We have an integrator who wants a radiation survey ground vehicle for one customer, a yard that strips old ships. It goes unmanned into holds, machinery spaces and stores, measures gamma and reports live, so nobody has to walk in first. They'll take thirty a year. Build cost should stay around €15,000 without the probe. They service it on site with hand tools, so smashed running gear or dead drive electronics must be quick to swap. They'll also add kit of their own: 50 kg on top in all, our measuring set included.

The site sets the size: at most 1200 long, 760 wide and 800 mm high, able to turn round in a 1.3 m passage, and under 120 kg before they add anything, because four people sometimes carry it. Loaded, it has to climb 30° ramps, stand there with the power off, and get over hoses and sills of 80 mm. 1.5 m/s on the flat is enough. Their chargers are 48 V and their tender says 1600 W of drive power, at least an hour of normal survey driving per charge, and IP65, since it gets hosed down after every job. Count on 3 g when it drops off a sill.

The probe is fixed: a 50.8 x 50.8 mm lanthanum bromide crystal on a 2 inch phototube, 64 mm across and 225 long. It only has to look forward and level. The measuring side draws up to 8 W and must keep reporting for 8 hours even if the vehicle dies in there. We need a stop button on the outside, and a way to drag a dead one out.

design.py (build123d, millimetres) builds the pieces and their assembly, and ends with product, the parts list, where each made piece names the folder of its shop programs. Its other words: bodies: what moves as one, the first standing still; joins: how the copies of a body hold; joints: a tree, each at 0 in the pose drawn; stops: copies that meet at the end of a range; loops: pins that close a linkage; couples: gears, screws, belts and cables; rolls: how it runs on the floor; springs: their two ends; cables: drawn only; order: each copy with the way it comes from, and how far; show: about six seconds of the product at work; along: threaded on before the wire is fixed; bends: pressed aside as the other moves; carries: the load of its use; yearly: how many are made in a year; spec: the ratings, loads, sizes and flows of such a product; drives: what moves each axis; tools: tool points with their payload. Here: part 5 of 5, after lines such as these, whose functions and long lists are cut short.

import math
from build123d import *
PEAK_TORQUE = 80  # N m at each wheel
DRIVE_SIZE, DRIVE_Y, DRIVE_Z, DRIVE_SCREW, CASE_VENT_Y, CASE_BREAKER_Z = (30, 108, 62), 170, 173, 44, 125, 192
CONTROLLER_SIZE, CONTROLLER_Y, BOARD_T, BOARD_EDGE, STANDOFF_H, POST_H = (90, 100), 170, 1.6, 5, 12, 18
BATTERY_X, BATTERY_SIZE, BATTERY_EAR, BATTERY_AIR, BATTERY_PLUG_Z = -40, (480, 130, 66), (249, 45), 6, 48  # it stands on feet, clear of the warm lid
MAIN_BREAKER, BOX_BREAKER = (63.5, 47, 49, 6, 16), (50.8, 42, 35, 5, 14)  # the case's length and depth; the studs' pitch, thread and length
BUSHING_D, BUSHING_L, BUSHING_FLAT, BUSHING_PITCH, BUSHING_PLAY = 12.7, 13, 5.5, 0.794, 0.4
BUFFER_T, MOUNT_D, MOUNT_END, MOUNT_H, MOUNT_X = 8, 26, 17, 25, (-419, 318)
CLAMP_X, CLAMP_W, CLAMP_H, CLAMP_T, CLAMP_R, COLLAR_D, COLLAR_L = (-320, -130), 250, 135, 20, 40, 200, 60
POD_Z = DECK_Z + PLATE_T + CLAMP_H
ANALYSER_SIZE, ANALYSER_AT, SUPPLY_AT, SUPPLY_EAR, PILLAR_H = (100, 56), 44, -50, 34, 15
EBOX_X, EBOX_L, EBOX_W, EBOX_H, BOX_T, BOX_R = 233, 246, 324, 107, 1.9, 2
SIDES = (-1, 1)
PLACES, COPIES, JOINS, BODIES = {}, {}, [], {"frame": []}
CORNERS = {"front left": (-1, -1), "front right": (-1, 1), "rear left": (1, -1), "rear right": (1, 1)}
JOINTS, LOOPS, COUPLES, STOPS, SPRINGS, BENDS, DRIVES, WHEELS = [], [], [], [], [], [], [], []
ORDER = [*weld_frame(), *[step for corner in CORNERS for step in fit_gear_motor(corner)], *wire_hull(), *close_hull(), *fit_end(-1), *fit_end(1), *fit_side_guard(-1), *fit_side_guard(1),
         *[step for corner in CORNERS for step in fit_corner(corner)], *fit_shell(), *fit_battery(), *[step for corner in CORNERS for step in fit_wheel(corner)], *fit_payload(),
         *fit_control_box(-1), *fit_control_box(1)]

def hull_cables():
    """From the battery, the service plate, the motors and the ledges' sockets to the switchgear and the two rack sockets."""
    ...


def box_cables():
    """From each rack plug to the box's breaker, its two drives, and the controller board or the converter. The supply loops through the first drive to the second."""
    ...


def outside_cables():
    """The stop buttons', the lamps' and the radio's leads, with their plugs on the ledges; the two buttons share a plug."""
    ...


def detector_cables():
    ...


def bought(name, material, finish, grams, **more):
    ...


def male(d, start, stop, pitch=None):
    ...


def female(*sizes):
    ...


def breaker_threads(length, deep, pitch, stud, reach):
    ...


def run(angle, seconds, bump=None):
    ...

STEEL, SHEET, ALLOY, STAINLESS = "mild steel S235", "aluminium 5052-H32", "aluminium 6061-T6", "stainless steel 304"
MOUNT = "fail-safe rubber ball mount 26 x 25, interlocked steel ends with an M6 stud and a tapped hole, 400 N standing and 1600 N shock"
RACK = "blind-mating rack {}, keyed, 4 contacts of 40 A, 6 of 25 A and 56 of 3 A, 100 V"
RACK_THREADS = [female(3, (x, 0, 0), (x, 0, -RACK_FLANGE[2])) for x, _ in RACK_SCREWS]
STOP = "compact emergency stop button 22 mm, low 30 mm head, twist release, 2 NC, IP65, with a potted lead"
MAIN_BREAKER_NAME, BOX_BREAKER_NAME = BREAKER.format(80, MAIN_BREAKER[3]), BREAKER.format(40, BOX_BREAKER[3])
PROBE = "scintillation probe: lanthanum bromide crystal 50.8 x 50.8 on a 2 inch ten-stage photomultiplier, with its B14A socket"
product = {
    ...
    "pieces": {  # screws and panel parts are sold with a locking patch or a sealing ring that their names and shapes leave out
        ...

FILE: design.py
        "Flange nut M5": bought("serrated flange nut M5, class 8, zinc plated, DIN 6923", "steel", "zinc steel", 2.1, threads=[female(5, (0, 0, 0), (0, 0, 5))]),
        "Flange nut M6": bought("serrated flange nut M6, class 8, zinc plated, DIN 6923", "steel", "zinc steel", 3.8, threads=[female(6, (0, 0, 0), (0, 0, 6))]),
        "Wide washer M4": bought("large washer ISO 7093 M4, 12 x 1", "steel", "zinc steel", 0.77),
        "Washer M6": {"bought": "ISO7089 M6"},
        "Washer M8": {"bought": "ISO7089 M8"},
        "Clinch nut M4": {"bought": "CLINCH M4"},
        "Clinch nut M5": {"bought": "CLINCH M5"},
        "Clinch nut M6": {"bought": "CLINCH M6"},
        "Clinch stud M6": {"bought": "STUD M6x18"},
        "Pilot pin": bought("self-clinching pilot pin 6 x 12", STAINLESS, "stainless steel", 2.6),
        "Blind standoff M3x12": bought("self-clinching standoff M3 x 12, blind", "steel", "zinc steel", 1, threads=[female(3, (0, 0, STANDOFF_H), (0, 0, STANDOFF_H - 6))]),
        "Blind standoff M3x18": bought("self-clinching standoff M3 x 18, blind", "steel", "zinc steel", 1.6, threads=[female(3, (0, 0, POST_H), (0, 0, POST_H - 6))]),
        "Blind nut M5": bought("blind self-clinching nut M5, closed end", "steel", "zinc steel", 1.9, threads=[female(5, (0, 0, -0.9), (0, 0, 6.2))]),
        "Thick washer M6": bought("thick washer DIN 7349 6.4 x 17 x 3", "steel", "zinc steel", 4.6),
        "Sealing screw M4x8": bought("sealing screw M4 x 8, button head with a captive O-ring", STAINLESS, "stainless steel", 1.2, threads=[male(4, (0, 0, 0), (0, 0, -8))]),
        "Sealing screw M3x8": bought("sealing screw M3 x 8, countersunk, with a captive O-ring", STAINLESS, "stainless steel", 0.55, threads=[male(3, (0, 0, -1.86), (0, 0, -8))]),
        "Sealing screw M6x12": bought("sealing screw M6 x 12, A2-70, cap head with a captive O-ring", STAINLESS, "stainless steel", 5.7, threads=[male(6, (0, 0, 0), (0, 0, -12))]),
        "Pillar": bought("hexagon pillar M3 x 15, male and female", "brass", "nickel", 2.8, threads=[male(3, (0, 0, 0), (0, 0, -5)), female(3, (0, 0, PILLAR_H), (0, 0, PILLAR_H - 8))]),
        "Slot nut": bought("T-slot nut M6 for a 30 mm profile, slot 8", "steel", "zinc steel", 8, threads=[female(6, (0, 0, 1.5), (0, 0, -5))]),
        "Mount stud": bought(MOUNT, "steel", "zinc steel", 11, threads=[male(6, (0, 0, 0), (0, 0, -7))]),
        "Mount ball": bought(MOUNT, "rubber", "black rubber", 6),
        "Mount cap": bought(MOUNT, "steel", "blackened steel", 13, threads=[female(6, (0, 0, MOUNT_H), (0, 0, MOUNT_H - 12))]),
        "Cone seal": {"bought": "ORING 165x3"},  # drawn stretched, so that it keeps to its groove
        "Cap seal": {"bought": "ORING 200x3"},
        "Flange seal": {"bought": "ORING 52x2"},
        "Grommet": bought("rubber grommet for a 30 mm hole, 30 x 24, 2 mm panel", "rubber", "black rubber", 3, flexible=True),
        "Edge trim": bought("self-adhesive edge trim 5 x 8 for 2 mm sheet, cut to 275", "rubber EPDM", "#2a2b2d rubber", 9),
        "Rail cap": bought("end cap 30 x 30 for a slot 8 profile", "PA6", "#d4d5d6 plastic", 3.3),
        "Power gland": bought("cable gland M16 x 1.5, IP68", "PA6", "black plastic", 7, threads=[male(16, (0, 0, 0), (0, 0, -9), 1.5)]),
        "Vent plug": bought("membrane vent plug M16 x 1.5, IP68", "PA6", "black plastic", 4, threads=[male(16, (0, 0, 0), (0, 0, -9), 1.5)]),
        "Panel nut": bought("panel nut M16 x 1.5", "brass", "nickel", 4, threads=[female(16, (0, 0, 0), (0, 0, 4), 1.5)]),
        "Voltmeter": bought("panel voltmeter 12 to 60 V, 16 mm, IP65, potted, with its own fuse", "PA6", "black plastic", 12, threads=[male(16, (0, 0, 0), (0, 0, -20), 1.5)]),
        "Charge socket": bought("charging socket with cap, 2 poles, 60 V 20 A, 16 mm, IP67, potted", "PA6", "black plastic", 14, threads=[male(16, (0, 0, 0), (0, 0, -18), 1.5)]),
        "Release socket": bought("brake release socket with cap, 2 poles, keyed, 24 V 5 A, 16 mm, IP67, potted", "PA6", "yellow plastic", 11, threads=[male(16, (0, 0, 0), (0, 0, -18), 1.5)]),
        "Charge fuse": bought("panel fuse holder with a 20 A 60 V fuse, 16 mm, IP67", "PA6", "black plastic", 12, threads=[male(16, (0, 0, 0), (0, 0, -24), 1.5)]),
        "Converter fuse": bought("panel fuse holder with a 5 A 60 V fuse, 16 mm, IP67", "PA6", "black plastic", 12, threads=[male(16, (0, 0, 0), (0, 0, -24), 1.5)]),
        "Chopper fuse": bought("panel fuse holder with a 15 A 60 V fuse, 16 mm, IP67", "PA6", "black plastic", 12, threads=[male(16, (0, 0, 0), (0, 0, -24), 1.5)]),
        "Box breaker": bought(BOX_BREAKER_NAME, "PBT-GF30", "black plastic", 65, threads=breaker_threads(*BOX_BREAKER)),
        "Box breaker head": bought(BOX_BREAKER_NAME, "brass", "nickel", 6),
        "Cell charge socket": bought("charging socket with cap, 2 poles, 12 V 2 A, 16 mm, IP67", "PA6", "black plastic", 11, threads=[male(16, (0, 0, 0), (0, 0, -18), 1.5)]),  # keyed so that the 48 V charger's plug does not fit
        "Alarm": bought("flashing buzzer 12 V 0.4 W, 90 dB, 16 mm, IP65", "PA6", "red plastic", 14, threads=[male(16, (0, 0, 0), (0, 0, -30), 1.5)]),
        "Power switch": bought("latching push switch 24 V 5 A, 16 mm, IP67", "aluminium", "aluminium", 12, threads=[male(16, (0, 0, 0), (0, 0, -24), 1.5)]),
        "Cable socket": bought("circular panel socket M16, 6 poles, keyed, IP67", "brass", "nickel", 18, threads=[male(16, (0, 0, 0), (0, 0, -12), 1.5), male(16, (0, 0, 3), (0, 0, 13), 0.75)]),
        "Cable plug": bought("circular cable plug M16, 6 poles, keyed, IP67", "PA6", "black plastic", 20, threads=[female(16, (0, 0, 4), (0, 0, 13), 0.75)]),
        "Rack socket": bought(RACK.format("socket"), "PA6-GF30", "grey plastic", 110, threads=RACK_THREADS),
        "Rack plug": bought(RACK.format("plug with a floating insert"), "PA6-GF30", "grey plastic", 120, threads=RACK_THREADS),
        "Battery plug": bought("circular battery plug with a coupling nut, 2 poles, keyed, 60 V 100 A, IP67", "PA6", "orange plastic", 60, threads=[female(30, (0, 0, 2), (0, 0, 12.5), 1.5)]),
        "Stop guard": bought("guard for a 22 mm emergency stop button, with two horns", "PA6", "#dcae2c plastic", 16),
        "Stop button body": bought(STOP, "PA6", "#dcae2c plastic", 35, threads=[male(22, (0, 0, 0), (0, 0, -14), 1.5)]),
        "Stop button head": bought(STOP, "PA6", "#d0484a plastic", 8),
        "Breaker body": bought(MAIN_BREAKER_NAME, "PBT-GF30", "black plastic", 115, threads=breaker_threads(*MAIN_BREAKER)),
        "Breaker head": bought(MAIN_BREAKER_NAME, "brass", "nickel", 6),
        "Breaker nut": bought("panel nut 1/2-32", "brass", "nickel", 1.3, threads=[female(BUSHING_D, (0, 0, 0), (0, 0, 3), BUSHING_PITCH)]),
        "Breaker seal": {"bought": "ORING 14x1.5"},
        "Main lug": bought("tubular crimp lug 16 mm2, M6, angled 90 degrees, with heat-shrink sleeve", "copper", "tin", 5.5),
        "Box lug": bought("tubular crimp lug 6 mm2, M5, angled 90 degrees, with heat-shrink sleeve", "copper", "tin", 2.6),
        "Straight lug": bought("tubular crimp lug 6 mm2, M5, with heat-shrink sleeve", "copper", "tin", 2.2),
        "Ring terminal": bought("ring tongue for an M6 stud and 2.5 mm2, crimped, with a blue sleeve", "copper", "blue plastic", 1.1),
        "Button nut": bought("panel nut M22 x 1.5", "PA6", "black plastic", 3, threads=[female(22, (0, 0, 0), (0, 0, 5), 1.5)]),
        "Diode block": bought("potted diode block, eight diodes 3 A 100 V", "PA6", "black plastic", 30),
        "Brake chopper": bought("brake chopper 56 V with its resistor and two NC thermostats, 80 C and 100 C, 24 V 2 A, potted, 12 A for 60 s and 2.5 A on a steel plate", "aluminium", "aluminium", 400),
        "Contactor": bought("DC contactor 100 A 60 V with precharge resistor, coil 24 V 4 W", "PA6", "grey plastic", 220),
        "Bus block": bought("covered three-pole distribution block 125 A 80 V", "PA6", "blue plastic", 110),
        "Converter": bought("potted DC converter 48 V to 24 V, 120 W", "aluminium", "aluminium", 300),
        "Servo drive": bought("servo drive 48 V, 15 A, 30 A peak, CAN, with loop-through supply terminals for 40 A, a supply current limit, thermistor input, brake output and keyed plugs", "aluminium", "#2b3f66 paint", 300, threads=[female(4, (0, s * DRIVE_SCREW, 0), (-9, s * DRIVE_SCREW, 0)) for s in SIDES]),
        "Traction battery": bought("lithium battery pack 48 V 20 Ah with 100 A protection board, 100 A fuse and thermistor, sealed case with strap and socket, IP67", "aluminium", "#23262b paint", 8500,
                                   threads=[male(30, *[(BATTERY_SIZE[0] / 2 + x, 0, BATTERY_PLUG_Z) for x in (1, 12)], 1.5)]),
        "Radio receiver": bought("radio receiver 2.4 GHz 5 V 0.3 W with an SMA aerial socket and serial output", "ABS", "black plastic", 22),
        "Lamp bar": bought("LED lamp bar 24 V 3 W, white, potted, with through terminals", "PC", "white plastic", 12),
        "Marker strip": bought("LED strip 24 V 0.5 W, red, in a sealed profile", "PC", "#d8585c plastic", 3),
        "Marker LED": bought("LED 5 mm with resistor, 24 V 0.2 W, red", "epoxy", "red plastic", 0.4),
        "Detector battery": bought("lithium polymer battery 3.7 V 30000 mAh with protection board and thermistor", "lithium polymer", "blue plastic", 600),
        "Modem": bought("GPRS modem with satellite receiver and one aerial socket for both, RS232, 12 V 2 W", "aluminium", "black paint", 160),
        "High-voltage module": bought("potted photomultiplier supply module 12 V 0.8 W to 1000 V 0.5 mA", "aluminium", "aluminium", 70),
        "Aerial socket": bought("SMA bulkhead socket", "brass", "brass", 5, threads=[male(6.35, (0, 0, -BOX_T), (0, 0, 10), 0.706)]),
        "Aerial nut": bought("SMA nut 1/4-36", "brass", "brass", 0.5, threads=[female(6.35, (0, 0, 0), (0, 0, 2), 0.706)]),
        "Aerial": bought("wide-band rod aerial with elbow, SMA, 800 to 2700 MHz", "TPU", "#1c1c1e plastic", 32, threads=[female(6.35, (0, 0, 3), (0, 0, 10), 0.706)]),
        "Crystal can": bought(PROBE, "aluminium", "aluminium", 66),
        "Crystal spring": bought(PROBE, "stainless steel", "stainless steel", 6),
        "Pressure plate": bought(PROBE, "aluminium", "aluminium", 16),
        "Crystal boot": bought(PROBE, "silicone", "white rubber", 62),
        "Crystal": bought(PROBE, "lanthanum bromide", "clear", 523),
        "Crystal window": bought(PROBE, "glass", "clear", 48),
        "Optical pad": bought(PROBE, "silicone", "clear", 5),
        "Magnetic shield": bought(PROBE, "nickel iron", "nickel", 250),
        "Photomultiplier": bought(PROBE, "glass", "clear", 100),
        "Tube base": bought(PROBE, "bakelite", "black plastic", 50),
        "Dynode stack": bought(PROBE, "stainless steel", "stainless steel", 35),
        "Tube socket": bought(PROBE, "bakelite", "black plastic", 30),
    },
    "bodies": BODIES,
    "joins": JOINS,
    "joints": JOINTS,
    "loops": LOOPS,
    "couples": COUPLES,
    "stops": STOPS,
    "springs": SPRINGS,
    "bends": BENDS,
    "drives": DRIVES,
    "rolls": {"along": [-1, 0, 0], "wheels": WHEELS, "driven_by": "front left wheel"},  # all four wheels drive, and it steers by skidding
    "tools": [{"on": "Pod plate-1", "at": [sum(CLAMP_X) / 2, 0, POD_Z], "payload_kg": 50}],  # the chassis' whole rating, which includes the measuring system as drawn
    "carries": [{"on": ["Pod plate-1"], "newtons": 490}],

    # 48 V rail: the 20 Ah pack (100 A), by its plug and two 16 mm2 cores; plus goes through the 80 A breaker on the service plate, by a lug on each stud, to the bus block. It gives 38 A at rated power.
    # There the contactor switches the brake chopper, behind its 15 A fuse, and a two-core 6 mm2 lead to each rack socket; in each control box a 40 A breaker feeds two drives. The charging socket has its own 20 A fuse, on the main breaker's line stud.
    # Each drive limits its supply current to 15 A: 30 A a box and 63 A in all at the most. That is the peak of 80 N m up to 1.1 m/s, and 45 N m at 2 m/s.
    # Braking current charges the pack; when that is full or cut off, the chopper holds the drives' side at 56 V. It bears 670 W for 60 s and 140 W for good; 15 degrees down at 2 m/s laden gives 530.
    # The controller caps the speed so that at most 600 W comes back in the first minute of a descent, and 140 W after it.
    # The chopper's two thermostats reach the controller board by the yellow four-core lead and the left rack connector. At 80 C the first opens, and the controller slows until the drives return 80 W (0.3 m/s on that slope).
    # At 100 C the second opens the stop loop, whatever the processor does: the contactor drops and the brakes close. A chopper that sticks on (490 W) is cut off so within a minute; the controller then keeps the coil off until it is reset.
    # Each wheel's motor, brake and thermistor: its own servo drive (15 A, 21 A at peak torque, 24 V brake output), by the 8 mm lead; its encoder and Hall sensors by the 5 mm lead; both through the rack connector.
    # 24 V rail: the converter, 5 A, from the 5 A fuse on the main breaker's load stud, ahead of the contactor. It supplies the controller board, and through it the contactor's coil, the lamps and, with the CAN lead, the brakes.
    # Stop buttons: in series with each other, the chopper's cut-out, the contactor's coil and the brakes' supply at the controller board, so either cuts the drives and the brakes close.
    # Their two leads enter one plug through a two-hole seal, and are joined in series inside it.
    # To tow a dead vehicle: 24 V 1.2 A from outside at the release socket lifts the four brakes through the diode block, which keeps it from the drives.
    # Radio receiver: in the electronics box, on the right rod aerial; the controller board's 5 V and serial input reach it by the link lead. The left aerial is the modem's.
    # When no valid command has come for 0.5 s, the controller stops the wheels and closes the brakes.
    # Detector: its own 3.7 V 30 Ah cell, 2.2 A at most, and the logger board's 12 V rail for the modem, the alarm and the pod cable (12 V and RS232). The board charges the cell from 12 V: 2 A to 4.2 V, from 0 to 40 C by its thermistor.
    # In the pod the analyser board feeds the high-voltage module, whose 1000 V 0.5 mA go to the divider board; the anode's pulses come back by a coaxial lead.
    # The M16 plugs are all alike, so each lead has its own pins and the others stay empty. Link: 1 ground, 2 5 V, 3 serial. Pod: 1 ground, 4 12 V, 5 and 6 RS232.
    # Stop buttons: 4 24 V, 5 stop loop. Lamps: 4 24 V, 6 lamp return, and in front 3 marker return. In a wrong socket within its reach, a plug closes no circuit.
    # The leads to the service plate, the electronics cover and the pod's cap have 150 mm of slack, and the battery's 60; they are drawn taut and without their small keyed plugs
    "cables": hull_cables() + box_cables() + outside_cables() + detector_cables(),
    "order": ORDER,
    "show": [
        {"light": True, "seconds": 0.3},
        run(120, seconds=1.2),
        *[run(150 + 30 * k, bump=corner, seconds=0.5) for k, corner in enumerate(("front left", "rear left", "front right", "rear right"))],
        run(270, seconds=0.5),
        run(0, seconds=2),
    ],
    "spec": {
        "grams": 101300,
        "size": [1070, 688, 692],
        "volts": 48, "watts": 1600, "ip": 65,
        "run_hours": 1,
        "loads": [{"joint": f"{corner} drive", "newton_metres": PEAK_TORQUE} for corner in CORNERS],
    },
}
